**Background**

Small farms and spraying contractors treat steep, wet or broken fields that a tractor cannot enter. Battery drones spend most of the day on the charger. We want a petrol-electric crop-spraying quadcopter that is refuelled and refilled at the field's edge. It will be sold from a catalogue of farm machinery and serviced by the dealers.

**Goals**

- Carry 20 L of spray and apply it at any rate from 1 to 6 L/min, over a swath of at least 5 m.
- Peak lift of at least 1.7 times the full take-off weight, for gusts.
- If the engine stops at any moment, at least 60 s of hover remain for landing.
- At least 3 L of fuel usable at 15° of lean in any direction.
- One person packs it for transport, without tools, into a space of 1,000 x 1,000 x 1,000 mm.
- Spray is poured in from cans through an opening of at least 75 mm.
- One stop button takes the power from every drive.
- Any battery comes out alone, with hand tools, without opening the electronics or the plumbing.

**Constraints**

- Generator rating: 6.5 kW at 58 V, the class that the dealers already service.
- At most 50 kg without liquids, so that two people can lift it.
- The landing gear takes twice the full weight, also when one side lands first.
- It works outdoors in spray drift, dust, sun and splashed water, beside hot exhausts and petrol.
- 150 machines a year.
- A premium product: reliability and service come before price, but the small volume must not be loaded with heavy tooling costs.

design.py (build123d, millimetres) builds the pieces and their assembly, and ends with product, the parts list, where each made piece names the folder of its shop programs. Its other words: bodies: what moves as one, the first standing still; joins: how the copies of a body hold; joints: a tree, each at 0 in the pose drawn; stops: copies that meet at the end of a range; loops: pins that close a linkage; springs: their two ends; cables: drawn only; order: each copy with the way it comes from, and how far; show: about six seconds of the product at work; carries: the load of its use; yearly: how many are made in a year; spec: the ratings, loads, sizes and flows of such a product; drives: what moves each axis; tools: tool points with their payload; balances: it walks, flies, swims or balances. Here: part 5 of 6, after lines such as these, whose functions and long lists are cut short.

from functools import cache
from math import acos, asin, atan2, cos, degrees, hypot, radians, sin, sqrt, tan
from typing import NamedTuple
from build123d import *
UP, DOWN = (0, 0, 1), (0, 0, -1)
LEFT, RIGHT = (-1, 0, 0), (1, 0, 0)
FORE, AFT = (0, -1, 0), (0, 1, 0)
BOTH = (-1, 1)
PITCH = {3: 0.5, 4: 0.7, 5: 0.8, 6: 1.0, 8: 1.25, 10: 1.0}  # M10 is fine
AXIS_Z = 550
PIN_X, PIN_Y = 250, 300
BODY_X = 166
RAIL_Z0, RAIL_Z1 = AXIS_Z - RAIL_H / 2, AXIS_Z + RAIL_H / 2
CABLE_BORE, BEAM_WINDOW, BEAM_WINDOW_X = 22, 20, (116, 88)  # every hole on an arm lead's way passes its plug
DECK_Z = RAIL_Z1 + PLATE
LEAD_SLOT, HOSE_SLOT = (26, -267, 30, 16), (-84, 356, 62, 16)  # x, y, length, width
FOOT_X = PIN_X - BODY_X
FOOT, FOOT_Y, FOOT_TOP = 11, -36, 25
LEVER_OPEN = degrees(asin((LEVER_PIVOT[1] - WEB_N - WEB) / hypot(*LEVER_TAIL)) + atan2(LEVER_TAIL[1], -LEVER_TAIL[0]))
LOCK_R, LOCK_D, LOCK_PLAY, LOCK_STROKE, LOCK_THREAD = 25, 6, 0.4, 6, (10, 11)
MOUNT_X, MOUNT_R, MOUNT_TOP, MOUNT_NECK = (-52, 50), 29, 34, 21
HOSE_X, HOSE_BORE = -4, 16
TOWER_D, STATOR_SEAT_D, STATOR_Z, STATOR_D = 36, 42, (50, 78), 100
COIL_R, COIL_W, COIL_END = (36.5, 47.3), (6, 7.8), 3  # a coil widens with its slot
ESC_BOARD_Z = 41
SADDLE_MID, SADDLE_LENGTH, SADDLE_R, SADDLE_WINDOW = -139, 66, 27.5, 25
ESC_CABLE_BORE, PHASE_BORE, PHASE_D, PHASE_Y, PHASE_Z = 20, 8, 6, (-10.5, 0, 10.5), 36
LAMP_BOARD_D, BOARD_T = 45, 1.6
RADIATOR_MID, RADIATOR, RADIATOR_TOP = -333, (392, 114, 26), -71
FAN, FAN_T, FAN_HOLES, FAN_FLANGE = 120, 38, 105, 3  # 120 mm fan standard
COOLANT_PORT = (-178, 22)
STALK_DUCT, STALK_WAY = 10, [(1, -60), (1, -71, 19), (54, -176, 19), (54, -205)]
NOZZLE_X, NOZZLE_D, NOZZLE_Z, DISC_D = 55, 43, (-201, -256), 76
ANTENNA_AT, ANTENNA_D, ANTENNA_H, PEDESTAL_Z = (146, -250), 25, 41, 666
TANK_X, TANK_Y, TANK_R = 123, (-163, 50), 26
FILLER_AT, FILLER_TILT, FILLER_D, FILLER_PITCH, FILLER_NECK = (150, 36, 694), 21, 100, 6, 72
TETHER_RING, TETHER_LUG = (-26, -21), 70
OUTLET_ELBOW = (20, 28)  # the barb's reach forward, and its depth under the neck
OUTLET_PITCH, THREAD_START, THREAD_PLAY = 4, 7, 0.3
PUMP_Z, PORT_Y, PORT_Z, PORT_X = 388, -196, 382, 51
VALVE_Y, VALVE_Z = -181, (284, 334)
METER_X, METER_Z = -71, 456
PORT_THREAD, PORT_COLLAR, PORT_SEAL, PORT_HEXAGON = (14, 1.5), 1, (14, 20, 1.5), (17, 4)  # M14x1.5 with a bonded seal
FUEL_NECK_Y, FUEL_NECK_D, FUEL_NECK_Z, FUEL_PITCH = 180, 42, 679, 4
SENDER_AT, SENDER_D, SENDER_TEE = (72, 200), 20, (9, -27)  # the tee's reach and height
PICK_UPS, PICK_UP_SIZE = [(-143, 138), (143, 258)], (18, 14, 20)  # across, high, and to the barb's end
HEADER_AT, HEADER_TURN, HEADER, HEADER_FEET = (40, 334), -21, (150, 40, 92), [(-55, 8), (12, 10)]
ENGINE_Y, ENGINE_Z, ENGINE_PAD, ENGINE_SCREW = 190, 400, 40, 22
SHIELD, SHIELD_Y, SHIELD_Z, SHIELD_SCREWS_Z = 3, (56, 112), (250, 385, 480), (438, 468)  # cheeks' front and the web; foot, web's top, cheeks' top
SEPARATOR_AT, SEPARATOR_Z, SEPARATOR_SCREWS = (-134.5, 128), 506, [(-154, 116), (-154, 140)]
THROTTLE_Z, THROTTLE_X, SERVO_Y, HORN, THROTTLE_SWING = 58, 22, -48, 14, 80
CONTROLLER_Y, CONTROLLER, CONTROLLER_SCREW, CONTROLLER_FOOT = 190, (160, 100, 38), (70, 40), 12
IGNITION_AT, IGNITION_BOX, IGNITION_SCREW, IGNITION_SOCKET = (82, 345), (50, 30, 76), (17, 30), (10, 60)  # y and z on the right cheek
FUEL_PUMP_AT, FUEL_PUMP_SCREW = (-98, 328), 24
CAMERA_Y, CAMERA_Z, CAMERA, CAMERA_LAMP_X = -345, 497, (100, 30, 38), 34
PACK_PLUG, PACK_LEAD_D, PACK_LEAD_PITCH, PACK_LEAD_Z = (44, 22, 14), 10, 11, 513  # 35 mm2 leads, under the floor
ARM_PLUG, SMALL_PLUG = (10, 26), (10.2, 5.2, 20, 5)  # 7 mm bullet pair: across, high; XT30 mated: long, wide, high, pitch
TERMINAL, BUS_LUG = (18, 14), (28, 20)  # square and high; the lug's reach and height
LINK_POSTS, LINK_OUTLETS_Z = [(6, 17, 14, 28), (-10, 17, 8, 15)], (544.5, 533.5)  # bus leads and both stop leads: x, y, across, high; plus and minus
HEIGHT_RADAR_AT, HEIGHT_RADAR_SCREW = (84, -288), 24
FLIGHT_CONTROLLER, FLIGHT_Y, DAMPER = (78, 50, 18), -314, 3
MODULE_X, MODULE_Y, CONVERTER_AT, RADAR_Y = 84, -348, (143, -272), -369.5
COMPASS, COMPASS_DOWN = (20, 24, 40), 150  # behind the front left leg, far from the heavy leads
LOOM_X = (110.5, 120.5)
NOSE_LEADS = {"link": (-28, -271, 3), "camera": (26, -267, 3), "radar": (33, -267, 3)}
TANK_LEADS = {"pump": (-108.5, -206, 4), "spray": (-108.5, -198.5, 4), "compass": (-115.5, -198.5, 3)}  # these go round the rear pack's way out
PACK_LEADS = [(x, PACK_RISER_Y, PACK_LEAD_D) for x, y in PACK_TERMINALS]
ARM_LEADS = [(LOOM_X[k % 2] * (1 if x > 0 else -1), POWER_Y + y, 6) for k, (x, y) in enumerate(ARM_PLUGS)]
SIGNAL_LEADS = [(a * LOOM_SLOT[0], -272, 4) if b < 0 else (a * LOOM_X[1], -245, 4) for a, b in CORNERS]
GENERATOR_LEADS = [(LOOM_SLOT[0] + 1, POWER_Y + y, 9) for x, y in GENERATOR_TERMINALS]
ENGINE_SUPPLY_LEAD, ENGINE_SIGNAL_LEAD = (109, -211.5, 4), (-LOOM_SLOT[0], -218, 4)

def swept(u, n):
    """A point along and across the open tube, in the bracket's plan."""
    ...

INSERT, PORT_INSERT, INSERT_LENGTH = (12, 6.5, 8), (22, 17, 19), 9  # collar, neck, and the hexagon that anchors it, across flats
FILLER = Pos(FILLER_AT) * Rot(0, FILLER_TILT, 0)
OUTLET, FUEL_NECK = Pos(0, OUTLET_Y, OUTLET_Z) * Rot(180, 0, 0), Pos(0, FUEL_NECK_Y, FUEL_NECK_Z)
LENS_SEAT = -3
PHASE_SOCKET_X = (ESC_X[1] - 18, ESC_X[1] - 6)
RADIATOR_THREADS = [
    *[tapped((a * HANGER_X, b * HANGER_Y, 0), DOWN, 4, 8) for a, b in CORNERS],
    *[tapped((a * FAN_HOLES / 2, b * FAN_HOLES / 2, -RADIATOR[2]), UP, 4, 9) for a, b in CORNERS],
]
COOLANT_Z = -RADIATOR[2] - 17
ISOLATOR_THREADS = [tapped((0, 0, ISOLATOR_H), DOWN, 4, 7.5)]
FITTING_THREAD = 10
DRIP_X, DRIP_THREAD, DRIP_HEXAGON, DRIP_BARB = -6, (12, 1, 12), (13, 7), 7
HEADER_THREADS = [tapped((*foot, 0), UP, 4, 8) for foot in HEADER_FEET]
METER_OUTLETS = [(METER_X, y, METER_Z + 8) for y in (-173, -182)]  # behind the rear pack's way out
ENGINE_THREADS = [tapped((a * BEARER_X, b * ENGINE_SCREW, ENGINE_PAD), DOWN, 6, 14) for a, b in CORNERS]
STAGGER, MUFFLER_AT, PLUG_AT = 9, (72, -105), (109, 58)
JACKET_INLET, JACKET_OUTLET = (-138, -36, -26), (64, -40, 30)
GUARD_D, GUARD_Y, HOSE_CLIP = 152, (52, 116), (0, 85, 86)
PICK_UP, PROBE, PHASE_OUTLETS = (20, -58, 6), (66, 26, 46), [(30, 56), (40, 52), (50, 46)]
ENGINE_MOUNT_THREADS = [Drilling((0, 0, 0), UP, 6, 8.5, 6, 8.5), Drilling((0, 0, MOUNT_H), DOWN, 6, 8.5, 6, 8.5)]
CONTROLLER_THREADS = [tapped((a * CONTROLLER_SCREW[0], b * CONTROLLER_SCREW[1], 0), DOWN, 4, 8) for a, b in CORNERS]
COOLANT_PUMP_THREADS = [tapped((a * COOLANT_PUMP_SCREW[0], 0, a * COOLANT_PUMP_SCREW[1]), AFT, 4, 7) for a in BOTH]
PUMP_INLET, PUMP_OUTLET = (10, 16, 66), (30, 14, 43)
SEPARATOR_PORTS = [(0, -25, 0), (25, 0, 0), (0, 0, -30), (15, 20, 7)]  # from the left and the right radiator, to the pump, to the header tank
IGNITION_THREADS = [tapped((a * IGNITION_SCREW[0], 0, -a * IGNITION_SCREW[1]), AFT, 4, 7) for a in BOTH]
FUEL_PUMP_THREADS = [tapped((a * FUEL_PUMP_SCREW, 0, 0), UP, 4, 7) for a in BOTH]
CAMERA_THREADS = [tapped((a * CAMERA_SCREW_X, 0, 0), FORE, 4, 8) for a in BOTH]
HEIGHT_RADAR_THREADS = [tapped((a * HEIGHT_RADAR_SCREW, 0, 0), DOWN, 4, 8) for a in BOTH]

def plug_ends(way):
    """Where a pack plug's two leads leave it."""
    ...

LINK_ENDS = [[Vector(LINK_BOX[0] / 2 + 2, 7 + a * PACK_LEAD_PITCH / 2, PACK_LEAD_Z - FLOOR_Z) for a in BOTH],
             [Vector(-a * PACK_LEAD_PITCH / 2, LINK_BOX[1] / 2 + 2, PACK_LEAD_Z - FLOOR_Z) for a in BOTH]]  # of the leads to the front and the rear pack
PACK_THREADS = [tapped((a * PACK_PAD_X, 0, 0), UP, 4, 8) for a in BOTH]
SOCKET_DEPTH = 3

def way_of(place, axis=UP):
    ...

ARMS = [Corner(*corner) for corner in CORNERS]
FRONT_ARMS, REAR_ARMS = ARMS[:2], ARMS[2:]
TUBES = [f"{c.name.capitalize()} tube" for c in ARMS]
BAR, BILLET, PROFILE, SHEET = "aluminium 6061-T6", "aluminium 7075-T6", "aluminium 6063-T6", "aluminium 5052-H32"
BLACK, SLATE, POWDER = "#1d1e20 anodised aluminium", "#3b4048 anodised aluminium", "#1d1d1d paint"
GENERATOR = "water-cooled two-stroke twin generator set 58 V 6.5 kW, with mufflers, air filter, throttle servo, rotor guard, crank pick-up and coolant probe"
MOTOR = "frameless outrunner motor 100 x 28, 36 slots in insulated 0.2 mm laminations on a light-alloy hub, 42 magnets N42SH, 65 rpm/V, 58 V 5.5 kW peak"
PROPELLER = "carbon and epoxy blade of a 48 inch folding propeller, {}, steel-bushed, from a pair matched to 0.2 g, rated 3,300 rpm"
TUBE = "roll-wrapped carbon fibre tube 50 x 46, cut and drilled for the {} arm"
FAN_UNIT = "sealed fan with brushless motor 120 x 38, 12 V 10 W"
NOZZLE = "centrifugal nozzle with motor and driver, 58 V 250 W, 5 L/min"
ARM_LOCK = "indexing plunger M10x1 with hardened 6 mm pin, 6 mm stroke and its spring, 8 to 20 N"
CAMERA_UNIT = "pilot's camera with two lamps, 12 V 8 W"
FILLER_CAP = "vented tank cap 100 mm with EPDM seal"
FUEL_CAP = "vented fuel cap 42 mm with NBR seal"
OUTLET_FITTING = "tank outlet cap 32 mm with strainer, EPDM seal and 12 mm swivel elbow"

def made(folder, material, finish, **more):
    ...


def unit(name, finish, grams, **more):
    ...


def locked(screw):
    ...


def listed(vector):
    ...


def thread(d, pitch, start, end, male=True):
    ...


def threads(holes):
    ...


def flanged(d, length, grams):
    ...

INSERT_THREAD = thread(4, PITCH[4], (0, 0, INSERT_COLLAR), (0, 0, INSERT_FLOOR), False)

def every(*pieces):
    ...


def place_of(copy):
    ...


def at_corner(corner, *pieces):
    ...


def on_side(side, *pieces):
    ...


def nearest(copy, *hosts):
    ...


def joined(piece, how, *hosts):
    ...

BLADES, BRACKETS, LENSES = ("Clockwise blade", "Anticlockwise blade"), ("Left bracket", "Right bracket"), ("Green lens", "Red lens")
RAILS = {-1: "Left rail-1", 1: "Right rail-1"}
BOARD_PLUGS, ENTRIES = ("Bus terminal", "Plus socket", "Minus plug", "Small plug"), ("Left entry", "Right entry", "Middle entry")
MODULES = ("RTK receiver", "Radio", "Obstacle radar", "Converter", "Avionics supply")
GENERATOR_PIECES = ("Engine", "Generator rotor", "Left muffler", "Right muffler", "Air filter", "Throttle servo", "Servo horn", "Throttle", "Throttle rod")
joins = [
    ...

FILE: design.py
    # The spray tank's inserts and return port are moulded in. HDPE does not bond to steel: the wall shuts them in, and their hexagons key them.
    *joined("Return clamp", "clamp", "Return elbow"),
    *[["Return elbow-1", barb, "clamp"] for barb in every("Spray pump", "Return fitting")],
    *[["Delivery elbow-1", host, "press"] for host in every("Spray pump", "Flow meter")],  # push-fit collets
    *[join for piece in BOARD_PLUGS for join in joined(piece, "solder", "Power board")],
    *joined("Board standoff", "press", "Front deck"),
    # double-sided tape under the modules, the entries and the gasket
    *[join for piece in ("Damping pad", *MODULES, *ENTRIES, "Vent patch", "Hood gasket") for join in joined(piece, "glue", "Front deck")],
    *joined("Flight controller", "glue", "Damping pad"),
    *joined("Clip nut", "press", "Hood clip"),
]


def put(names, way, travel, **more):
    return [{"put": names, "from": listed(way), "travel": travel, **more}]


def fit(names, travel, way=UP):
    """Steps for copies that each come in along a direction of their own frame."""
    ways = {}
    for copy in names:
        ways.setdefault(tuple(listed(way_of(place_of(copy), way))), []).append(copy)
    return [step for direction, together in ways.items() for step in put(together, direction, travel)]


def group(name, first, steps, way, travel):
    """What is built aside on its first copies, and then put in as one."""
    return [{"group": name, "steps": [{"put": first}, *steps]}, *put([f"@{name}"], way, travel)]


def screw_on(names, neck, pitch):
    return put(names, way_of(neck), 6 * pitch, lead=pitch, at=listed(neck.position))


def rail_steps(side):
    return fit(on_side(side, "Small rail nut", "Large rail nut"), 10) + fit(on_side(side, "Stop switch", "Switch nut"), 30)


def motor_steps(c):
    def own(*pieces):
        return at_corner(c, *pieces)

    lower, upper = zip(own("Bearing outer ring"), own("Bearing inner ring"))
    return [
        *put(list(lower), DOWN, 25), *put(own("Bearing spacer"), UP, 35), *put(own("Preload washer"), UP, 15), *put(list(upper), UP, 15), *put(own("Stator"), UP, 40),
        *group(f"{c.name} bell", own("Motor bell"), put(own("Motor shaft"), UP, 55) + put(own("Magnet ring"), DOWN, 40), UP, 50),
        *put(own("Shaft washer"), DOWN, 15), *put(own("Shaft screw"), DOWN, 25), *put(own("Motor mount"), DOWN, 10), *fit(own("Base screw"), 14),
        *fit(own("Hose sleeve"), 22, DOWN),
    ]


def arm_steps(c):
    def own(*pieces):
        return at_corner(c, *pieces)

    steps = group(f"{c.name} root", own("Root sleeve"), fit(own("Hinge bush", "Keeper pin"), 30), -c.out, 70)
    steps += fit(own("Root bolt"), 70) + fit(own("Root nut"), 12)
    for hanger in own("Radiator hanger"):
        steps += put([hanger], c.out, 450)
    steps += fit(own("Hanger screw"), 10)
    steps += put(own("Controller saddle"), c.out, 200) + put(own("Controller floor"), UP, 10) + fit(own("Floor grommet"), 12)
    steps += group(f"{c.name} controller", own("Controller case"), fit(own("Phase grommet"), 6) + put(own("Motor controller"), DOWN, 35), UP, 20) + fit(own("Case screw"), 45)
    steps += group(f"{c.name} motor", own("Motor base"), motor_steps(c), c.out, 90) + fit(own("Tube screw", "Pinch screw"), 25)
    steps += group(f"{c.name} lamp", own(*LENSES), put(own("Lamp board"), -c.out, 35), c.out, 35)
    if c in FRONT_ARMS:
        cooler = fit(own("Wire isolator", "Hose clamp"), 10) + put(own("Fan frame", "Fan impeller"), DOWN, 30) + fit(own("Fan screw"), 50)
        return steps + group(f"{c.name} cooler", own("Radiator"), cooler, DOWN, 30) + fit(own("Isolator screw"), 15)
    nozzle = put(own("Nozzle collar"), UP, 35) + fit(own("Nozzle screw"), 20) + fit(own("Nozzle nut"), 10) + fit(own("Drip valve"), 15)
    steps += put(own("Nozzle stalk"), DOWN, 20) + fit(own("Stalk screw"), 18) + group(f"{c.name} nozzle", own("Nozzle motor", "Spray disc"), nozzle, DOWN, 40)
    return steps + fit(own("Collar bolt"), 40) + fit(own("Collar nut"), 12)


def corner_steps(c):
    """Hangs an arm in its clevis, and fits latch and lock."""
    opened = {"at": listed(c.lever.position), "axis": listed(c.lean * c.side), "angle": LEVER_OPEN}
    steps = group(f"{c.name} arm", at_corner(c, *TUBES), arm_steps(c), -c.across, 90)
    for piece, travel in (("Hinge pin", 95), ("Disc springs", 10), ("Pin washer", 10), ("Pin screw", 15), ("Latch spring", 25)):
        steps += fit(at_corner(c, piece), travel)
    steps += put(at_corner(c, "Latch lever"), c.across, 45, turn=opened) + fit(at_corner(c, "Latch pin"), 30)
    steps += fit(at_corner(c, "Latch adjuster"), 30) + fit(at_corner(c, "Adjuster nut"), 10)
    return steps + fit(at_corner(c, "Lock body", "Lock pin"), 20)


def in_turn(*pieces):
    """Steps for (piece, travel) or (piece, travel, way in its own frame), one after the other."""
    return [step for piece, *how in pieces for step in fit(every(piece), *how)]


def pack_steps(k):
    """Screws a pack to its hatch."""
    pads, screws = (every(piece)[2 * k:2 * k + 2] for piece in ("Battery pad", "Pack screw"))
    return fit(pads, 10) + fit([every("Buffer pack")[k]], 10) + fit(screws, 14)


order = [
    {"put": [RAILS[-1]]}, *rail_steps(-1),
    *put(every("Cross beam"), RIGHT, 50), *in_turn(("Beam bush", 6)),
    *group("right rail", [RAILS[1]], rail_steps(1), RIGHT, 50),
    *[step for c in ARMS for step in group(f"{c.name} bracket", at_corner(c, *BRACKETS), fit(at_corner(c, "Foot dowel"), 12), (c.side, 0, 0), 20)],
    *in_turn(("Bracket bolt", 32), ("Stop shim", 5), ("Fold stop", 14), ("Cable bush", 18), ("Screw guide", 50, DOWN)),
    *[step for side in BOTH for step in put(on_side(side, "Left stay", "Right stay"), (side, 0, 0), 120)],
    *in_turn(("Stay screw", 12), ("Stay rail screw", 12)),
    *group("nose", every("Nose floor"), [
        *in_turn(("Nose bumper", 10), ("Floor nut", 10), ("Lead edging", 5)), *put(every("Link socket", "Link plug"), DOWN, 40),
        *in_turn(("Link screw", 10), ("Height radar", 10, DOWN), ("Radar screw", 10))], DOWN, 60),
    *in_turn(("Floor screw", 10), ("Socket shim", 10, DOWN), ("Leg socket", 20, DOWN), ("Socket screw", 16)),
    *[step for k, skid in enumerate(every("Skid")) for step in group(
        skid, [skid], [{"put": [pad], "along": skid} for pad in every("Foot pad")[2 * k:2 * k + 2]], DOWN, 65)],
    *in_turn(("Leg bolt", 50), ("Leg nut", 12), ("Compass", 10, RIGHT)),
    # the arms' looms are drawn in while rails, beams and nose lie open
    *[step for c in ARMS for step in corner_steps(c)],
    *group("avionics deck", every("Front deck"), [
        *in_turn(("Vent patch", 5), ("Board standoff", 12, DOWN)),
        *group("power board", every("Power board"), fit(every(*BOARD_PLUGS), 10), UP, 10),
        *in_turn(("Board screw", 10), ("Damping pad", 10), ("Flight controller", 10)),
        *put(every(*MODULES, "Hood gasket"), UP, 10)], UP, 20),
    *[step for clip in every("Hood clip") for step in group(clip, [clip], fit([nearest(clip, "Clip nut")], 8), UP, 20)],
    # the deck comes down over the standing leads, whose lugs and plugs pass its open slots; the split entries then close round them
    *in_turn(("Deck screw", 12)), *fit(every(*ENTRIES), 5),
    *in_turn(("Bus lug", 10), ("Terminal screw", 14), ("Plus plug", 12, DOWN), ("Minus socket", 12, DOWN)),
    *group("rear deck", every("Rear deck"), in_turn(
        ("Hose edging", 5), ("Fuel clamp nut", 8), ("Fuel pad", 5), ("Lip lining", 10, AFT), ("Generator controller", 10, DOWN), ("Controller screw", 10), ("Fuel pump", 10), ("Fuel pump screw", 10)), UP, 60),
    *in_turn(("Rear deck screw", 10)),
    {"group": "fuel tank", "steps": [
        {"put": every("Fuel tank")},
        *[{"put": [copy], "path": [[0, 0, 6], [SENDER_AT[0] - x, SENDER_AT[1] - y, 0], [0, 0, 90]]} for copy, (x, y) in zip(every("Fuel pick-up"), PICK_UPS)],
        *in_turn(("Fuel sender", 75)), *screw_on(every("Fuel cap", "Fuel seal"), FUEL_NECK, FUEL_PITCH)]},
    {"group": "fuel clamp", "steps": [{"put": every("Fuel clamp")}, *in_turn(("Clamp lining", 10, FORE))]},
    *[{"put": [name], "path": [[0, 10, 0], [0, 0, 40]]} for name in ("@fuel tank", "@fuel clamp")],
    *in_turn(("Fuel clamp washer", 5), ("Fuel clamp screw", 10), ("Header tank", 10), ("Header screw", 10)),
    *group("generator", every(*GENERATOR_PIECES), [
        *in_turn(("Engine bearer", 50), ("Engine bolt", 22), ("Engine mount", 10, DOWN), ("Upper mount screw", 18)),
        *group("front strap", ["Cradle strap-1"], in_turn(("Cheek nut", 8)), FORE, 60), *put(["Cradle strap-2"], AFT, 60),
        *in_turn(("Lower mount screw", 12))], DOWN, 550),
    *in_turn(("Strap screw", 14), ("Air separator", 10, DOWN), ("Separator screw", 12)),
    *group("shield", every("Heat shield"), in_turn(("Coolant pump", 20, AFT), ("Ignition unit", 20, AFT), ("Shield screw", 10)), DOWN, 240),
    *in_turn(("Cheek screw", 12), ("Tank pad", 10)),
    *group("spray tank", every("Spray tank", "Spray tank insert", "Return port"), [
        *in_turn(("Tether ring", 35)), *screw_on(every("Outlet cap", "Outlet seal"), OUTLET, OUTLET_PITCH)], UP, 440),
    *screw_on(every("Filler cap", "Filler seal"), FILLER, FILLER_PITCH),
    *in_turn(("Spray tank screw", 65), ("Return seal", 5), ("Return fitting", 14)),
    *group("pump", every("Spray pump"), [
        *in_turn(("Spray valve", 15, DOWN), ("Delivery elbow", 20, LEFT), ("Flow meter", 15)),
        *group("return", every("Return elbow"), in_turn(("Return clamp", 10, DOWN)), RIGHT, 20)], FORE, 30),
    *in_turn(("Pump screw", 12)),
    *group("hood", every("Hood"), in_turn(("Antenna", 12), ("Antenna nut", 12)), UP, 60),
    *in_turn(("Hood washer", 5), ("Hood screw", 10)),
    # the packs go in from below, before the propellers
    *group("front battery", ["Battery hatch-1"], [
        *in_turn(("Hatch nut", 8)), *pack_steps(0), *in_turn(("Camera bracket", 10, DOWN), ("Camera bracket screw", 8)),
        *put(every("Camera", "Camera lamp"), FORE, 40), *in_turn(("Camera screw", 10))], DOWN, 60),
    {"group": "rear battery", "steps": [{"put": ["Battery hatch-2"]}, *pack_steps(1)]},
    {"put": ["@rear battery"], "path": [[0, 0, -70], [0, -24, 0], [0, 0, -25], [0, -220, 0]]},
    *in_turn(("Hatch screw", 10), ("Charge cap", 14, DOWN), ("Front pack plug", 20, DOWN)),
    {"put": every("Rear pack plug"), "path": [[0, 0, -70], [0, -220, 0]]},
    *in_turn(("Propeller hub", 15), ("Hub screw", 30), ("Pivot sleeve", 20), ("Blade washer", 20), *[(piece, 25) for piece in BLADES], ("Wave spring", 10), ("Hub tie", 10), ("Blade bolt", 35)),
]


# Rail 58 V: the generator set, 112 A through 25 mm2, and two 7S 6 Ah packs in series, 480 A through 35 mm2, joined on the power board.
#   Spraying at 64 kg takes 4 x 34 A for the rotors, 8 A for the nozzles, 2 A for the pump and 3 A for the converters: 149 A.
#   The packs add 37 A at first and nothing at 52 kg, when 12 L are out: about 1 Ah a tank, which the generator puts back on the way home. Full, they hover alone for 2 minutes.
#   The generator's controller limits its current and does not trip under load. The flight controller counts the packs' charge and turns home when 1.9 Ah are out,
#   which leaves 75 seconds of hover with the engine out: so at the tallied 66 kg a full tank is carried for about 3 minutes at most, and a job at 1 L/min is filled to 14 L.
#   For a way home of over 40 seconds it turns sooner, with the charge for that way and 60 seconds of hover in hand.
#   The peak, 4 x 110 A + 13 A = 453 A for seconds, is within the packs, their plugs, the contactor, the terminals and the board, even with the engine out.
#   The link under the nose lies between the packs, with the contactor and a 350 A fuse that bears the peak for a minute; pulled, it isolates them.
#   Each pack: one polarised plug, and a capped socket for charger and balancer, both reached from below. Either plug fits either pack.
#   The contactor latches itself from the packs, and opens only on the stop switch's trip or a command on the ground. A broken trip lead leaves it shut and the other lead working, is reported, and bars the next take-off.
#   Each rotor motor: its controller on the arm, which limits the current, through red and black 8 mm2 leads with 150 A plugs of opposite genders; three 8 mm2 phase leads with plugs; no encoder, no brake.
#   Each nozzle: its own driver, 4 A, from a fused output of the rear arm's controller. Each position lamp: a fused 12 V output of its arm's controller.
#   Spray pump: its own driver, 2 A, fuse F1. The spray lead brings the speed that the flight controller sets from ground speed and flow meter; without it the pump stands.
# Engine rail 12 V, 15 A: the converter, fuse F2; 6 A by its own lead to the generator controller, whose fused outputs drive ignition, injector, throttle servo, fuel pump, coolant pump and fans.
#   Crank pick-up: a lead to the ignition unit. Coolant probe: a lead to the generator controller.
# Avionics rail 12 V, 5 A: the avionics supply, fuse F3; 2.7 A to the flight controller, whose second input is the converter's other fused output.
#   RTK receiver, radio, both radars, camera and lamps, compass and the spray lead: one lead each from a current-limited port. Spray valve and flow meter: a lead each from the pump's driver, on the spray lead's 12 V.
#   The leads to the arms, the link and the generator controller carry CAN only.
# Rail 5 V, 0.1 A: the generator controller, for the fuel sender.
# Stop switch: each of its two make contacts trips the contactor and its precharge, through its own lead; its break contact opens the generator controller's cut-out, with ignition and fuel pump.
#   That leaves the bus, and so every rotor, disc, pump, valve and fan, without a source. No broken lead takes the packs off the bus.
# Every lead of 5 mm or less, but for phase, spark plug and antenna leads, has both supply cores and its signals in one sheath, drawn as one
# Ear clamps hold the hoses on their barbs, and ties hold the looms in the rails; only the radiators' and the return's clamps are drawn
RED, DARK, GREY, CLEAR_HOSE, FUEL_HOSE = "#b5261c rubber", "black rubber", "#4a4a4a rubber", "#f0f0ec plastic", "#d8b830 rubber"


def lead(d, finish, *corners):
    """A cable or hose through corners, each a point on the frame or (body, point), bent round them at three diameters."""
    on, points = zip(*[(corner[0], Vector(corner[1])) if isinstance(corner, tuple) and len(corner) == 2 else ("frame", Vector(corner)) for corner in corners])
    ways = [(b - a).normalized() for a, b in zip(points, points[1:])]
    through = [(on[0], points[0], ways[0])]
    for body, point, before, after in zip(on[1:], points[1:], ways, ways[1:]):
        back = 3.05 * d * tan(radians(before.get_angle(after) / 2))
        through += [(body, point - before * back, before), (body, point + after * back, after)]
    through += [(on[-1], points[-1], ways[-1])]
    spaced = [b for a, b in zip([None, *through], through) if not a or (b[1] - a[1]).length > 1]
    return {"d": d, "finish": finish, "through": [[body, [round(v, 2) for v in at], listed(way)] for body, at, way in spaced]}


def point(copy, x=0, y=0, z=0):
    return (place_of(copy) * Pos(x, y, z)).position


def arm_point(c, x, y, z):
    return (f"{c.name} arm", c.on_arm(x, y, z))


def through_hinge(c, y, z, n, lane):
    """Out of the beam, through the bracket's foot, and round the pin on the side to which the arm folds, so that folding only gives slack."""
    return [c.at(-FOOT_X + FOOT + 8, y, z), (f"{c.name} arm", c.at(*swept(-9, -n), lane)), (f"{c.name} arm", c.at(*swept(50, -n), lane))]

def arm_cables(c):
    """Plus, minus and signals to the controller; its phase leads; the lamp's lead."""
    s, first, window = c.side, 2 * ARMS.index(c), c.side * BEAM_WINDOW_X[0]
    lanes = [(155.5, 538), (155.5, 544.5), (155.5, 550)] if s > 0 else [(-129.5, 536.5), (-136.5, 536.5), (-136.5, 542.5)]  # in the rail, beside the screw guides
    found = []
    for k, (finish, y, z, hole) in enumerate(((RED, -2.4, 3.4, (3.2, -3.4)), (DARK, -2.4, -3.4, (3.2, 3.4)), (GREY, 4, 0, (-3.4, 0)))):
        if k < 2:
            *drop, d = ARM_LEADS[first + k]
            start, level = point(f"{('Plus plug', 'Minus socket')[k]}-{first // 2 + 1}"), AXIS_Z + 0.7 * z * c.end
            way = [start, start + Vector(0, 0, 19), (*drop, start.Z + 19)]
        else:
            *drop, d = SIGNAL_LEADS[first // 2]
            start, level = Vector(s * (FLIGHT_CONTROLLER[0] / 2 - SOCKET_DEPTH), FLIGHT_Y + 10 + 5 * c.end, 589), AXIS_Z + 5.5
            way = [start, (s * 104, start.Y, 591), (*drop, 593)] if c.end < 0 else [start, (s * 97, start.Y, 594), (s * 99, -262, 595), (*drop, 595)]
        x = (s * LOOM_X[0], s * LOOM_X[1], window)[k]
        if c.end < 0:
            way += [(*drop, level)]
        else:
            lane, high = lanes[k]
            way += [(*drop, high), (lane, -205 - 15 * (k == 2), high), (lane, 190, high), (x, 255, level)]
        way += [(x, c.end * (PIN_Y + (0, -3, 6)[k]), level), *through_hinge(c, y, z, 12 + 6 * (k == 2), z)]
        found += [lead(d, finish, *way, arm_point(c, SADDLE_MID - 70, hole[1], 0), arm_point(c, SADDLE_MID + hole[0], hole[1], 0), arm_point(c, SADDLE_MID + hole[0], hole[1], ESC_BOARD_Z))]
    for y in PHASE_Y:
        found += [lead(PHASE_D, DARK, *[arm_point(c, x, y, z) for x, z in ((PHASE_SOCKET_X[0] + 2, PHASE_Z), (-44.5, PHASE_Z), (-41, STATOR_Z[0] - COIL_END + 1))])]
    x = SADDLE_MID - 3
    return found + [lead(3, GREY, arm_point(c, x, 5, ESC_BOARD_Z), arm_point(c, x, 5, 14), arm_point(c, 20, 0, 14), arm_point(c, MOUNT_X[1] + LENS_SEAT - BOARD_T, 0, 0))]


def nozzle_cables(c):
    """The nozzle's hose from the flow meter and its lead from the arm's controller, both down the stalk."""
    s, outlet, window = c.side, Vector(METER_OUTLETS[c.side < 0]), c.side * BEAM_WINDOW_X[1]

    def down_stalk(y, high):
        duct = [(HOSE_X, high), (HOSE_X, STALK_WAY[1][1] - 1), (NOZZLE_X + DRIP_X, STALK_WAY[2][1] - 1)]
        return [arm_point(c, x, y, z) for x, z in duct]

    riser = [(-116, -174, 506), (-118, -170, 550), (-131, -140, 556)] if s < 0 else [(100, outlet.Y, 512), (131, -150, 556)]
    hose = [outlet, outlet + Vector(0, 0, 24 if s < 0 else 46), *riser, (s * 131, 190, 556), (s * 104, 228, 556), (window, 258, AXIS_Z), (window, PIN_Y + 3, AXIS_Z), (s * 140, PIN_Y + 3, AXIS_Z + 5),
            *through_hinge(c, 2, 5, 14, 11), arm_point(c, -300, -2.6, 6), *down_stalk(-2.6, 6), arm_point(c, NOZZLE_X + DRIP_X, 0, NOZZLE_Z[0] + DRIP_HEXAGON[1] + DRIP_BARB)]
    x = SADDLE_MID - 3
    return [lead(8, CLEAR_HOSE, *hose), lead(5, DARK, arm_point(c, x, -5.5, ESC_BOARD_Z), arm_point(c, x, -5.5, 4), *down_stalk(4.2, 4)[:2], *[arm_point(c, *at) for at in ((NOZZLE_X + DRIP_X, 6.4, STALK_WAY[2][1] - 1), (NOZZLE_X + 8, 6.4, NOZZLE_Z[0]))])]


def cooling_cables(c):
    """Hot coolant from a cylinder to the radiator, cool coolant back to the air separator, and the fan's lead; they leave the way to the tank's screws free."""
    s, x, z = c.side, RADIATOR_MID + COOLANT_PORT[0] - 16, RADIATOR_TOP + COOLANT_Z

    def to_port(y, high):
        return [(s * 172, -195, high), (s * 174, -238, high), arm_point(c, x - 32, y, z), arm_point(c, x, y, z)]

    outlet, inlet, lane = point("Engine-1", s * JACKET_OUTLET[0], *JACKET_OUTLET[1:]), point("Air separator-1", *SEPARATOR_PORTS[s > 0]), -s * SEPARATOR_AT[0]
    hot = [outlet, (outlet.X, outlet.Y, 474), (s * 163, outlet.Y, 474), (s * 160, 40, 490), (s * 160, -130, 490), *to_port(s * COOLANT_PORT[1], 490)]
    cool = [inlet, *[(lane, inlet.Y, SEPARATOR_Z)] * (s > 0), (lane, -140, SEPARATOR_Z), *to_port(-s * COOLANT_PORT[1], SEPARATOR_Z)]
    fan = [(s * CONTROLLER[0] / 2, 170, 528), (s * 108, 170, 528), (s * 126, 170, 519), (s * 164, 170, 515), (s * 164, -130, 515), (s * 184, -190, 499), (s * 186, -238, 499),
           arm_point(c, x - 32, 0, z), arm_point(c, RADIATOR_MID - 90, 0, z), arm_point(c, RADIATOR_MID - FAN / 2, 0, z)]
    return [lead(14, CLEAR_HOSE, *hot), lead(14, CLEAR_HOSE, *cool), lead(3, CLEAR_HOSE, *fan)]


def to_pump(x, high, low, end):
    """Out of the nose's rear corner, and along the tank's front wall behind the hoses."""
    wall = TANK_Y[0] - 3.5
    return [(x, wall, high), (x, wall, low), (end, wall, low), (end, wall, 450), (end, -195, 428), (end, -195, PUMP_Z + 23)]


def supply_cables():
    found, side = [], CONTROLLER[0] / 2
    lugs = [point(copy, BUS_LUG[0], 0, BUS_LUG[1]) for copy in every("Bus lug")]
    for lug, (x, y, d), finish, z in zip(lugs, GENERATOR_LEADS, (RED, DARK), (537, 547)):
        found += [lead(d, finish, lug, (x, y, lug.Z), (x, y, z), (130.5, -162, z), (130.5, 182, z), (side, 182, z))]
    post = point("Link socket-1", LINK_POSTS[0][0] + LINK_POSTS[0][2] / 2, LINK_POSTS[0][1])
    for lug, (x, y, d), finish, z in zip(lugs[2:], PACK_LEADS, (RED, DARK), LINK_OUTLETS_Z):
        found += [lead(d, finish, (post.X, y, z), (x, y, z), (x, y, lug.Z), lug)]
    for copy, way, outlets in zip(every("Front pack plug", "Rear pack plug"), (AFT, LEFT), LINK_ENDS):  # the bend in each is its slack: the plug travels 17 mm
        for finish, end, outlet in zip((RED, DARK), plug_ends(way), outlets):
            end, outlet = point(copy, *end), point("Link socket-1", *outlet)
            found += [lead(PACK_LEAD_D, finish, end, (end.X, outlet.Y, end.Z) if way == AFT else (outlet.X, end.Y, end.Z), outlet)]
    pump, *converters = (point(plug, z=SMALL_PLUG[2]) for plug in every("Small plug"))
    x, y, d = TANK_LEADS["pump"]
    found += [lead(d, DARK, pump, pump + Vector(0, 0, 12.3), (x, y, pump.Z + 12.3), (x, y, 538), *to_pump(-108.5, 538, 490, -10))]
    for plug, a, high in zip(converters, (1, -1), (22, 18)):
        x, top = a * CONVERTER_AT[0], plug.Z + 12.5
        found += [lead(4, DARK, plug, (plug.X, plug.Y, top), (a * 58, -286, top), (x, -286, top + 3), (x, -286, DECK_Z + high))]
    (x, y, d), start = ENGINE_SUPPLY_LEAD, (CONVERTER_AT[0], -238)
    return found + [lead(d, DARK, (*start, DECK_Z + 22), (*start, 618), (x, y, 618), (x, y, 562), (x, -185, 562), (137, -165, 565), (137, 164, 565), (104, 164, 565), (side, 164, 558))]


def avionics_cables():
    side, rear, z = FLIGHT_CONTROLLER[0] / 2 - SOCKET_DEPTH, FLIGHT_Y + FLIGHT_CONTROLLER[1] / 2, 589
    found = [
        lead(4, DARK, (CONVERTER_AT[0] - 13, -308, z), (80, -309, z - 4), (side, FLIGHT_Y - 5, z)),
        lead(3, GREY, (-side, FLIGHT_Y - 15, z), (-44, FLIGHT_Y - 15, z), (-49, MODULE_Y + 5, z - 4), (25 - MODULE_X, MODULE_Y + 5, z - 4)),
        lead(3, GREY, (side, FLIGHT_Y - 15, z), (44, FLIGHT_Y - 15, z), (49, MODULE_Y + 5, z), (MODULE_X - 25, MODULE_Y + 5, z)),
        lead(3, GREY, (-20, FLIGHT_Y - 25, z), (-20, RADAR_Y + 7, z)),
    ]
    for a, y in zip(BOTH, (-5, 5)):
        stud, x = (a * ANTENNA_AT[0], ANTENNA_AT[1]), -MODULE_X - 28
        found += [lead(3, DARK, (*stud, PEDESTAL_Z - 9), (*stud, 612), (a * 125, -320, 618), *[(-100, -320, 618)] * (a > 0), (x - 14 - y, MODULE_Y + y, 604 - 19 * (a < 0)), *[(x - 14 - y, MODULE_Y + y, 585)] * (a > 0), (x + SOCKET_DEPTH, MODULE_Y + y, 585))]
    found += [lead(4, DARK, (13 - CONVERTER_AT[0], -293, z), (-116, -293, z), (-95, FLIGHT_Y + 2, 611), (-20, FLIGHT_Y + 2, 611), (-20, FLIGHT_Y + 2, 598))]
    down_leg = [point("Compass-1", 16, 0, high) for high in (COMPASS_DOWN - 10, COMPASS[2] / 2)]
    link = point("Link socket-1", *LINK_POSTS[0][:2], LINK_POSTS[0][3])
    under_nose = {
        "link": (564, [(link.X, link.Y, 564), link]),
        "camera": (520.5, [(-32, -300, 520.5), (-32, -332, CAMERA_Z), (-32, CAMERA_Y, CAMERA_Z)]),
        "radar": (514, [(HEIGHT_RADAR_AT[0] - 30, -272, 514)]),
    }
    for name, (low, way) in under_nose.items():
        x, y, d = NOSE_LEADS[name]
        found += [lead(d, DARK, (x, rear, z + 2), (x, y, z + 2), (x, y, low), *way)]
    behind_nose = {
        "spray": (-32.5, 603, 556, to_pump(-103.5, 556, 498, -3)),
        "compass": (-37, 609, 534, [(-123, -174, 534), (-124, -174, 500), (-140, -184, 470), *down_leg]),
    }
    for name, (lane, high, low, way) in behind_nose.items():
        x, y, d = TANK_LEADS[name]
        found += [lead(d, DARK, (lane, rear, z + 2), (lane, -272, z + 2), (lane, -250, high), (lane, y, high), (x, y, high), (x, y, low), *way)]
    found += [
        lead(3, DARK, (METER_X + 16.5, -182, 443), (-16, -182, 443), (-16, -182, PUMP_Z + 23)),
        lead(3, DARK, (19, VALVE_Y, 366), (29, VALVE_Y, 366), (29, VALVE_Y, 340), (20, VALVE_Y, VALVE_Z[1] - 6)),
    ]
    x, y, d = ENGINE_SIGNAL_LEAD
    found += [lead(d, GREY, (-side, FLIGHT_Y - 5, z), (-60, FLIGHT_Y - 5, z), (-101, FLIGHT_Y - 3, 602), (-101, -235, 603), (x, y, 603), (x, y, 562),
                   (-137, -175, 565), (-137, 164, 565), (-104, 164, 565), (-CONTROLLER[0] / 2, 164, 558))]
    x, y, d, high = LINK_POSTS[1]
    post = point("Link socket-1", x - d / 2, y, high - 2)
    trips = [  # one lead from each trip contact
        [(-134, -4, 549), (-134, -150, 549), (-145, -190, 549), (-145, -248, 540), (-130, post.Y, post.Z), post],
        [(-130.5, -0.5, 549), (-130.5, -150, 548), (-141.5, -190, 548), (-141.5, -248, 536), (-130, post.Y, post.Z - 4), post - Vector(0, 0, 4)],
    ]
    return found + [lead(3, DARK, (22 - BODY_X, way[0][1], 549), *way) for way in (*trips, [(-134, 3, 549), (-134, 150, 549), (-CONTROLLER[0] / 2, 150, 549)])]


def engine_cables():
    under, side = RAIL_Z1 - CONTROLLER_FOOT - CONTROLLER[2], CONTROLLER[0] / 2
    found = [lead(7, DARK, (x, 217, under), (x, 217, ENGINE_Z + z), (x, ENGINE_Y + GUARD_Y[0], ENGINE_Z + z)) for x, z in PHASE_OUTLETS]
    for finish, out, high, y in ((DARK, 137, 22, 195), (RED, 142, 0, 203), (DARK, 147, -22, 211)):
        start = point("Ignition unit-1", 0, -SHIELD, high)
        found += [lead(4, finish, start, (out, start.Y, start.Z), (out, 140, 440), (112, y, 500), (106, y, 535), (side, y, 535))]
    for a in BOTH:
        cap, start = point("Engine-1", a * PLUG_AT[0], a * STAGGER, PLUG_AT[1]), point("Ignition unit-1", 0, 11 - 4 * a, IGNITION_BOX[2] / 2)
        found += [lead(5, DARK, start, start + Vector(0, 0, 17), (start.X, 122, start.Z + 17), (start.X, 122, 482 + 4 * a), *[(-70, 108, 480)] * (a < 0), cap + Vector(0, -25, 34), cap + Vector(0, 0, 20), cap)]
    pick_up, probe, box = point("Engine-1", *PICK_UP), point("Engine-1", *PROBE), point("Ignition unit-1", 0, IGNITION_BOX[1], 25)
    pump = point("Coolant pump-1", 21, 25, 0)
    found += [
        lead(3, GREY, pick_up, (pick_up.X, 100, pick_up.Z), (65, box.Y, box.Z), box),
        lead(3, GREY, probe, (probe.X, probe.Y, under)),
        lead(3, GREY, (-9, 146, under), (-9, 146, 500), (-9, ENGINE_Y + SERVO_Y - 8, ENGINE_Z + THROTTLE_Z + 10)),
        lead(3, GREY, (-40, 226, under), (-40, 226, 455), (-7, ENGINE_Y + 30, 455)),
        lead(4, DARK, (-side, 160, 540), (-94, 160, 540), (-94, 166, 468), (-154, 150, 440), (-154, 135, pump.Z), (pump.X, pump.Y + 10, pump.Z), pump),
        lead(3, DARK, (-side, 228, 532), (-100, 228, 532), (-104, 262, 520), (-104, HOSE_SLOT[1], 516), (-104, HOSE_SLOT[1], DECK_Z + 10), (-104, FUEL_PUMP_AT[1] + 11, DECK_Z + 10)),
        lead(3, DARK, (-side, 234, 529), (-94, 234, 529), (-96, 262, 520), (-96, HOSE_SLOT[1], 516), (-96, HOSE_SLOT[1], 630), (-50, 286, 630), (44, 285, 630), (52, 285, 660), (SENDER_AT[0] - 14, SENDER_AT[1] + 12, 660)),
    ]
    feed, back = (point("Fuel sender-1", a * 6, 26, 12) for a in BOTH)
    inlet, outlet, header = point("Fuel pump-1", 52, 0, 24), point("Fuel pump-1", -42, 0, 24), point("Header tank-1", -HEADER[0] / 2 - 10, 0, 26)
    injector, clip = point("Engine-1", 0, 30, 62), point("Engine-1", *HOSE_CLIP)
    down, vent = (point("Air separator-1", *port) for port in SEPARATOR_PORTS[2:])
    suction = point("Coolant pump-1", *PUMP_INLET)
    for a, copy in zip(BOTH, every("Fuel pick-up")):
        tee, barb = point("Fuel sender-1", a * SENDER_TEE[0], 0, SENDER_TEE[1]), point(copy, z=PICK_UP_SIZE[2])
        found += [lead(6, FUEL_HOSE, tee, tee + Vector(a * 15, 0, 0), (barb.X, barb.Y, tee.Z), barb)]
    return found + [
        lead(6, FUEL_HOSE, feed, (feed.X, 290, feed.Z), (feed.X - 26, 294, 615), (-15, 305, inlet.Z), (inlet.X + 10, inlet.Y - 3, inlet.Z), inlet),
        lead(6, FUEL_HOSE, outlet, (-161, outlet.Y, outlet.Z), (-161, HOSE_SLOT[1], outlet.Z + 28), (-84, HOSE_SLOT[1], outlet.Z + 28), (-84, HOSE_SLOT[1], 495),
             (0, 320, clip.Z), (0, 238, clip.Z), (injector.X, injector.Y + 4, injector.Z)),
        lead(6, FUEL_HOSE, point("Fuel pump-1", 0, 0, 38), (*FUEL_PUMP_AT, 640), (52, 301, 640), (back.X, 287, back.Z), back),
        lead(8, CLEAR_HOSE, vent, (-88, 190, 515), (-66, 250, 519), (-66, HOSE_SLOT[1], 524), (-66, HOSE_SLOT[1], header.Z), header),  # rises all the way: it fills and vents the circuit
        lead(14, CLEAR_HOSE, down, down - Vector(0, 0, 20), suction + Vector(0, 0, 20), suction),
        lead(14, CLEAR_HOSE, point("Coolant pump-1", *PUMP_OUTLET), point("Engine-1", *JACKET_INLET)),
    ]


def tether():
    """The filler cap's strap, from its middle round to the lug of its ring."""
    loop = Edge.make_spline([(FILLER * Pos(x, 0, z)).position for x, z in ((6, 7.5), (30, 10), (90, 35), (131, 14), (126, -26), (98, -34), (TETHER_LUG, sum(TETHER_RING) / 2))])
    return {"d": 2.5, "finish": DARK, "through": [["frame" if k > 1 else "filler cap", listed(loop @ (k / 10)), listed(loop % (k / 10))] for k in range(11)]}


SUCTION = point("Outlet cap-1", 0, *OUTLET_ELBOW)
cables = [
    *[cable for c in ARMS for cable in arm_cables(c) + (cooling_cables if c in FRONT_ARMS else nozzle_cables)(c)],
    *supply_cables(), *avionics_cables(), *engine_cables(),
    lead(12, CLEAR_HOSE, SUCTION, (0, VALVE_Y, SUCTION.Z), (0, VALVE_Y, VALVE_Z[0] - 16)),
    tether(),
]
ROTORS = [f"{c.name} rotor" for c in ARMS]
FANS, DISCS = [f"{c.name} fan" for c in FRONT_ARMS], [f"{c.name} disc" for c in REAR_ARMS]
PEAK_THRUST = 314  # newtons a rotor, at 2,700 rpm: twice its share of the 64 kg take-off mass, which it lifts at 1,900 rpm and 8.5 N m

product = {
    "name": "Hybrid crop-spraying quadcopter, 20 L",
    "yearly": 150,
    "pieces": {
        "Left rail": made("left_rail", BAR, BLACK),
        "Right rail": made("right_rail", BAR, BLACK),
        "Small rail nut": {"bought": "CLINCH M4"},
        "Large rail nut": {"bought": "CLINCH M5"},
        "Stop switch": unit("latching stop switch 16 mm, two make contacts with end-of-line resistors and one break contact, 60 V 3 A", "#c0281e plastic", 18, threads=[thread(16, 1, (0, 0, 0), (0, 0, -12))]),
        "Switch nut": unit("panel nut M16x1", "brass", 3, threads=[thread(16, 1, (0, 0, 0), (0, 0, 3), False)]),
        "Cross beam": made("cross_beam", PROFILE, BLACK),
        "Beam bush": unit("nylon cable bush for a 20 mm hole", "black plastic", 0.4),
        "Nose floor": made("nose_floor", SHEET, POWDER),
        "Nose bumper": made("nose_bumper", SHEET, POWDER),
        "Floor screw": locked("ISO7380 M4x8"),
        "Floor nut": {"bought": "CLINCH M4"},
        "Left bracket": made("left_bracket", BILLET, BLACK),
        "Right bracket": made("right_bracket", BILLET, BLACK),
        "Foot dowel": unit("hardened stainless dowel ISO 8734 6 x 10", "stainless steel", 2.2),
        "Bracket bolt": locked("ISO4762 M6x30"),
        "Cable bush": unit("nylon cable bush for a 22 mm hole", "black plastic", 1),
        "Stop shim": unit("shim ring DIN 988 8 x 14 x 1", "stainless steel", 0.8),
        "Fold stop": unit("hardened rest pin with domed end, M8 x 30, 13 across flats", "zinc steel", 38, threads=[thread(8, PITCH[8], (0, 0, 0), (0, 0, -10))]),
        "Left stay": made("left_stay", SHEET, BLACK),
        "Right stay": made("right_stay", SHEET, BLACK),
        "Stay screw": locked("ISO7380 M5x10"),
        "Stay rail screw": locked("ISO7380 M5x10"),
        "Hinge pin": made("hinge_pin", "stainless steel 420", "stainless steel"),
        "Disc springs": unit("two disc springs DIN 2093 20 x 10.2 x 1.1 in series, 1350 N as fitted", "stainless steel", 4),
        "Pin washer": unit("thick washer DIN 7349 M6", "stainless steel", 5),
        "Pin screw": locked("ISO7380 M6x12"),
        "Latch lever": made("latch_lever", BILLET, SLATE),
        "Latch pin": unit("hardened stainless dowel ISO 8734 4 x 30", "stainless steel", 2.9),
        "Latch spring": made("latch_spring", "stainless steel 304", "stainless steel"),
        "Latch adjuster": {"bought": "ISO4026 M6x25"},
        "Adjuster nut": {"bought": "ISO4035 M6"},
        "Lock body": unit(ARM_LOCK, "blackened steel", 9, threads=[thread(LOCK_THREAD[0], PITCH[10], (0, 0, 0), (0, 0, -LOCK_THREAD[1]))]),
        "Lock pin": unit(ARM_LOCK, "black plastic", 7),
        "Root sleeve": made("root_sleeve", BAR, SLATE),
        "Hinge bush": made("hinge_bush", "phosphor bronze", "bronze"),
        "Keeper pin": unit("hardened stainless dowel ISO 8734 5 x 24", "stainless steel", 3.7),
        **{name: unit(TUBE.format(c.name), "#6f6f6f plastic", 280, material="carbon fibre") for name, c in zip(TUBES, ARMS)},
        "Root bolt": {"bought": "ISO4762 M5x70"},
        "Root nut": {"bought": "ISO7040 M5"},
        "Motor mount": made("motor_mount", BAR, SLATE),
        "Hose sleeve": unit("rubber sleeve 16 x 14", "black rubber", 1),
        "Pinch screw": locked("ISO4762 M4x20"),
        "Tube screw": locked("ISO7380 M4x6"),
        "Motor base": made("motor_base", BAR, BLACK),
        "Base screw": locked("ISO4762 M4x10"),
        "Stator": unit(MOTOR, "copper", 900),
        "Bearing outer ring": {"bought": "BEARING 6001"},  # sealed, C3 clearance
        "Bearing inner ring": {"bought": "BEARING 6001"},  # sealed, C3 clearance
        "Bearing spacer": made("bearing_spacer", BAR, "aluminium"),
        "Preload washer": unit("bearing wave washer 22 x 27.5, free height 3, 50 N at 1.5", "steel", 0.6),
        "Motor shaft": made("motor_shaft", "stainless steel 420", "stainless steel"),
        "Shaft washer": unit("large washer ISO 7093 M5", "stainless steel", 1.5),
        "Shaft screw": locked("ISO7380 M5x12"),
        "Motor bell": made("motor_bell", BAR, BLACK),
        "Magnet ring": unit(MOTOR, "steel", 235),
        "Propeller hub": made("propeller_hub", BILLET, BLACK),
        "Hub screw": locked("ISO7380 M4x14"),
        "Pivot sleeve": made("pivot_sleeve", "stainless steel 303", "stainless steel"),
        "Blade washer": {"bought": "NYLON M10"},
        "Clockwise blade": unit(PROPELLER.format("clockwise"), "#9a9b9d plastic", 200, material="carbon fibre"),
        "Anticlockwise blade": unit(PROPELLER.format("anticlockwise"), "#9a9b9d plastic", 200, material="carbon fibre"),
        "Wave spring": unit("stainless wave spring washer 10.5 x 20, free height 1.6, 150 N at 0.6", "stainless steel", 0.7),
        "Hub tie": made("hub_tie", BILLET, "aluminium"),
        "Blade bolt": locked("ISO7380 M6x30"),
        "Controller saddle": made("controller_saddle", PROFILE, BLACK),
        "Controller floor": made("controller_floor", SHEET, BLACK),
        "Floor grommet": unit("rubber sleeve grommet for a 20 mm hole", "black rubber", 1),
        "Phase grommet": unit("rubber grommet for an 8 mm hole", "black rubber", 0.2),
        "Controller case": made("controller_case", BAR, BLACK),
        "Motor controller": unit("potted field-oriented motor controller board 14S, 60 A, 150 A peak, CAN, with phase sockets and fused outputs for nozzle and lamp", "green plastic", 130),
        "Case screw": locked("ISO4762 M3x35"),
        "Green lens": made("lamp_lens", "PC", "#22dd22 plastic"),
        "Red lens": made("lamp_lens", "PC", "#e02820 plastic"),
        "Lamp board": made("lamp_board", "FR4", "#f2f2f2 plastic"),
        "Radiator hanger": made("radiator_hanger", BAR, BLACK),
        "Hanger screw": locked("ISO7380 M4x6"),
        "Radiator": unit("brazed aluminium radiator 360 x 120, 12 mm barbs, two bleed screws", "#151515 paint", 430, threads=threads(RADIATOR_THREADS)),
        "Hose clamp": unit("stainless ear clamp 16.5", "stainless steel", 2),
        "Wire isolator": unit("compact wire rope isolator M4", "stainless steel", 12, threads=[*threads(ISOLATOR_THREADS), thread(4, PITCH[4], (0, 0, 0), (0, 0, -6))]),
        "Isolator screw": locked("ISO7380 M4x12"),
        "Fan frame": unit(FAN_UNIT, "#333333 plastic", 170),
        "Fan impeller": unit(FAN_UNIT, "black plastic", 70),
        "Fan screw": locked("ISO4762 M4x10"),
        "Nozzle stalk": made("nozzle_stalk", "ASA", "#3a3a38 plastic"),
        "Stalk screw": locked("ISO7380 M4x16 stainless"),
        "Nozzle collar": made("nozzle_collar", "ASA", "#2a2a2a plastic"),
        "Collar bolt": {"bought": "ISO7380 M5x35 stainless"},
        "Collar nut": {"bought": "ISO7040 M5 stainless"},
        "Nozzle screw": {"bought": "ISO4762 M3x16 stainless"},
        "Nozzle nut": {"bought": "ISO10511 M3 stainless"},
        "Nozzle motor": unit(NOZZLE, "#565c6a paint", 290, threads=[thread(*DRIP_THREAD[:2], (DRIP_X, 0, NOZZLE_Z[0]), (DRIP_X, 0, NOZZLE_Z[0] - DRIP_THREAD[2] - 2), False)]),
        "Drip valve": unit("anti-drip check valve M12x1 with FKM seals, opens at 0.7 bar, 2.5 mm metering orifice, 8 mm barb", "white plastic", 5, threads=[thread(*DRIP_THREAD[:2], (0, 0, 0), (0, 0, -DRIP_THREAD[2]))]),
        "Spray disc": unit(NOZZLE, "white plastic", 30),
        "Leg socket": made("leg_socket", BAR, BLACK),
        "Socket shim": made("socket_shim", SHEET, BLACK),
        "Socket screw": locked("ISO4762 M5x14"),
        "Skid": made("skid", BAR, "#30353c paint"),
        "Foot pad": made("foot_pad", "foam", "#444444 rubber"),
        "Compass": unit("potted CAN compass with a saddle for 25 mm tube, 12 V 0.3 W", "#30353c plastic", 14),
        "Leg bolt": {"bought": "ISO7380 M5x40"},
        "Leg nut": {"bought": "ISO7040 M5"},
        "Rear deck": made("rear_deck", SHEET, BLACK),
        "Rear deck screw": locked("ISO7380 M4x8"),
        "Generator controller": unit("generator controller with rectifier, starter, two fans, fused 12 V outputs, a current limit and a cut-out for stop, 58 V 130 A", "aluminium", 850, threads=threads(CONTROLLER_THREADS)),
        "Controller screw": locked("ISO7380 M4x8"),
        "Header tank": unit("coolant header tank 0.5 L with cap", "#d8dad6 plastic", 120, threads=threads(HEADER_THREADS)),
        "Header screw": locked("ISO7380 M4x8"),
        "Fuel pump": unit("fuel pump with filter and regulator 12 V 10 W", "aluminium", 140, threads=threads(FUEL_PUMP_THREADS)),
        "Fuel pump screw": locked("ISO7380 M4x8"),
        "Fuel tank": made("fuel_tank", "HDPE", "#dfe2dd plastic"),
        "Fuel pad": made("fuel_pad", "foam", "black rubber"),  # closed-cell NBR
        "Lip lining": unit("self-adhesive closed-cell NBR strip 3 x 25, cut to 200", "black rubber", 3, material="foam"),
        "Clamp lining": unit("self-adhesive closed-cell NBR strip 3 x 25, cut to 80", "black rubber", 1.2, material="foam"),
        "Fuel clamp": made("fuel_clamp", SHEET, BLACK),
        "Fuel clamp nut": {"bought": "CLINCH M4"},
        "Fuel clamp washer": {"bought": "ISO7089 M4"},
        "Fuel clamp screw": locked("ISO7380 M4x8"),
        "Fuel cap": unit(FUEL_CAP, "black plastic", 30),
        "Fuel seal": unit(FUEL_CAP, "black rubber", 2),
        "Fuel sender": unit("fuel level sender 5 V with suction tee, return and grommet", "#c9ccc8 plastic", 45),
        "Fuel pick-up": unit("weighted fuel pick-up 18 mm with a 10 micron screen that passes no air up to 50 mbar", "brass", 18),
        "Cradle strap": made("cradle_strap", SHEET, BLACK),
        "Strap screw": locked("ISO7380 M5x10"),
        "Engine mount": unit("anti-vibration mount 25 x 20, M6 female both ends", "black rubber", 25, threads=threads(ENGINE_MOUNT_THREADS)),
        "Lower mount screw": locked("ISO7380 M6x10"),
        "Upper mount screw": locked("ISO7380 M6x16"),
        "Engine bearer": made("engine_bearer", BAR, BLACK),
        "Engine bolt": locked("ISO4762 M6x20"),
        "Engine": unit(GENERATOR, "aluminium", 4100, threads=threads(ENGINE_THREADS)),
        "Generator rotor": unit(GENERATOR, "#222222 paint", 1500),
        "Left muffler": unit(GENERATOR, "stainless steel", 320),
        "Right muffler": unit(GENERATOR, "stainless steel", 320),
        "Air filter": unit(GENERATOR, "#b02018 plastic", 60),
        "Throttle servo": unit(GENERATOR, "black plastic", 55),
        "Servo horn": unit(GENERATOR, "aluminium", 3),
        "Throttle": unit(GENERATOR, "brass", 14),
        "Throttle rod": unit(GENERATOR, "steel", 4),
        "Heat shield": made("heat_shield", SHEET, "aluminium"),
        "Cheek nut": {"bought": "CLINCH M5"},
        "Cheek screw": locked("ISO7380 M5x10"),
        "Coolant pump": unit("brushless coolant pump 12 V 15 W", "#2c2c2c plastic", 190, threads=threads(COOLANT_PUMP_THREADS)),
        "Ignition unit": unit("twin ignition and injection unit 12 V 15 W", "aluminium", 190, threads=threads(IGNITION_THREADS)),
        "Shield screw": locked("ISO7380 M4x8"),
        "Air separator": unit("coolant swirl pot with three 12 mm barbs and an 8 mm vent", "#2c2c2c plastic", 30),
        "Separator screw": locked("ISO7380 M4x10"),
        "Spray tank": made("spray_tank", "HDPE", "#f4f4f2 plastic"),
        "Tank pad": made("tank_pad", "rubber EPDM", "black rubber"),
        "Screw guide": unit("rigid PVC tube 13 x 12, cut to 46", "black plastic", 1.3),  # keeps screw and driver from the leads in the rail
        "Return port": unit("mould-in port M14x1.5 with hexagon anchor, stainless 316", "stainless steel", 10, threads=[thread(*PORT_THREAD, (0, 0, PORT_COLLAR), (0, 0, -INSERT_LENGTH), False)]),
        "Return seal": unit("bonded seal M14, stainless and FKM", "stainless steel", 1.5),
        "Return fitting": unit("PVDF hose fitting M14x1.5 with 10 mm barb", "white plastic", 4, threads=[thread(*PORT_THREAD, (0, 0, 0), (0, 0, -FITTING_THREAD))]),
        "Return clamp": unit("stainless ear clamp 16.5", "stainless steel", 2),
        "Spray tank insert": unit("blind mould-in insert M4 with hexagon anchor, stainless 316", "stainless steel", 5, threads=[INSERT_THREAD]),
        "Spray tank screw": flanged(4, 12, 1.8),
        "Filler seal": unit(FILLER_CAP, "black rubber", 6),
        "Tether ring": unit("rubber tether ring for a 100 mm neck", "#262626 rubber", 15),
        "Filler cap": unit(FILLER_CAP, "#262626 plastic", 70),
        "Outlet cap": unit(OUTLET_FITTING, "#262626 plastic", 22),
        "Outlet seal": unit(OUTLET_FITTING, "black rubber", 1),
        "Spray pump": unit("brushless diaphragm pump 8 L/min, 58 V 80 W, with bypass and a CAN driver that has ports for valve and flow meter", "#2c2c2c plastic", 430),
        "Spray valve": unit("solenoid valve with check valve 12 V 5 W", "#262626 plastic", 110),
        "Flow meter": unit("turbine flow meter 12 V with two 8 mm outlets", "black plastic", 45),
        "Delivery elbow": unit("long push-fit stem elbow 14 mm", "white plastic", 8),
        "Return elbow": unit("moulded EPDM hose elbow 10 x 15, 90 degrees", "#f0f0ec rubber", 6, material="rubber EPDM"),
        "Pump screw": flanged(4, 10, 1.6),
        "Camera bracket": made("camera_bracket", SHEET, BLACK),
        "Camera bracket screw": locked("ISO7380 M4x6"),

        "Camera": unit(CAMERA_UNIT, "#2e2e2e plastic", 95, threads=threads(CAMERA_THREADS)),
        "Camera lamp": unit(CAMERA_UNIT, "white plastic", 3),
        "Camera screw": locked("ISO7380 M4x8"),
        "Height radar": unit("height radar 24 GHz 12 V 2 W", "black plastic", 70, threads=threads(HEIGHT_RADAR_THREADS)),
        "Radar screw": locked("ISO7380 M4x8"),
        "Buffer pack": unit("sealed hard-cased lithium polymer pack 7S 6 Ah 80C with a polarised two-pole socket, a charge and balance socket, protection and thermistor", "#27406e plastic", 1100, threads=threads(PACK_THREADS)),  # the largest that fit the nose, 290 Wh/L
        "Battery hatch": made("battery_hatch", SHEET, BLACK),
        "Hatch nut": {"bought": "CLINCH M4"},
        "Hatch screw": locked("ISO7380 M4x8"),
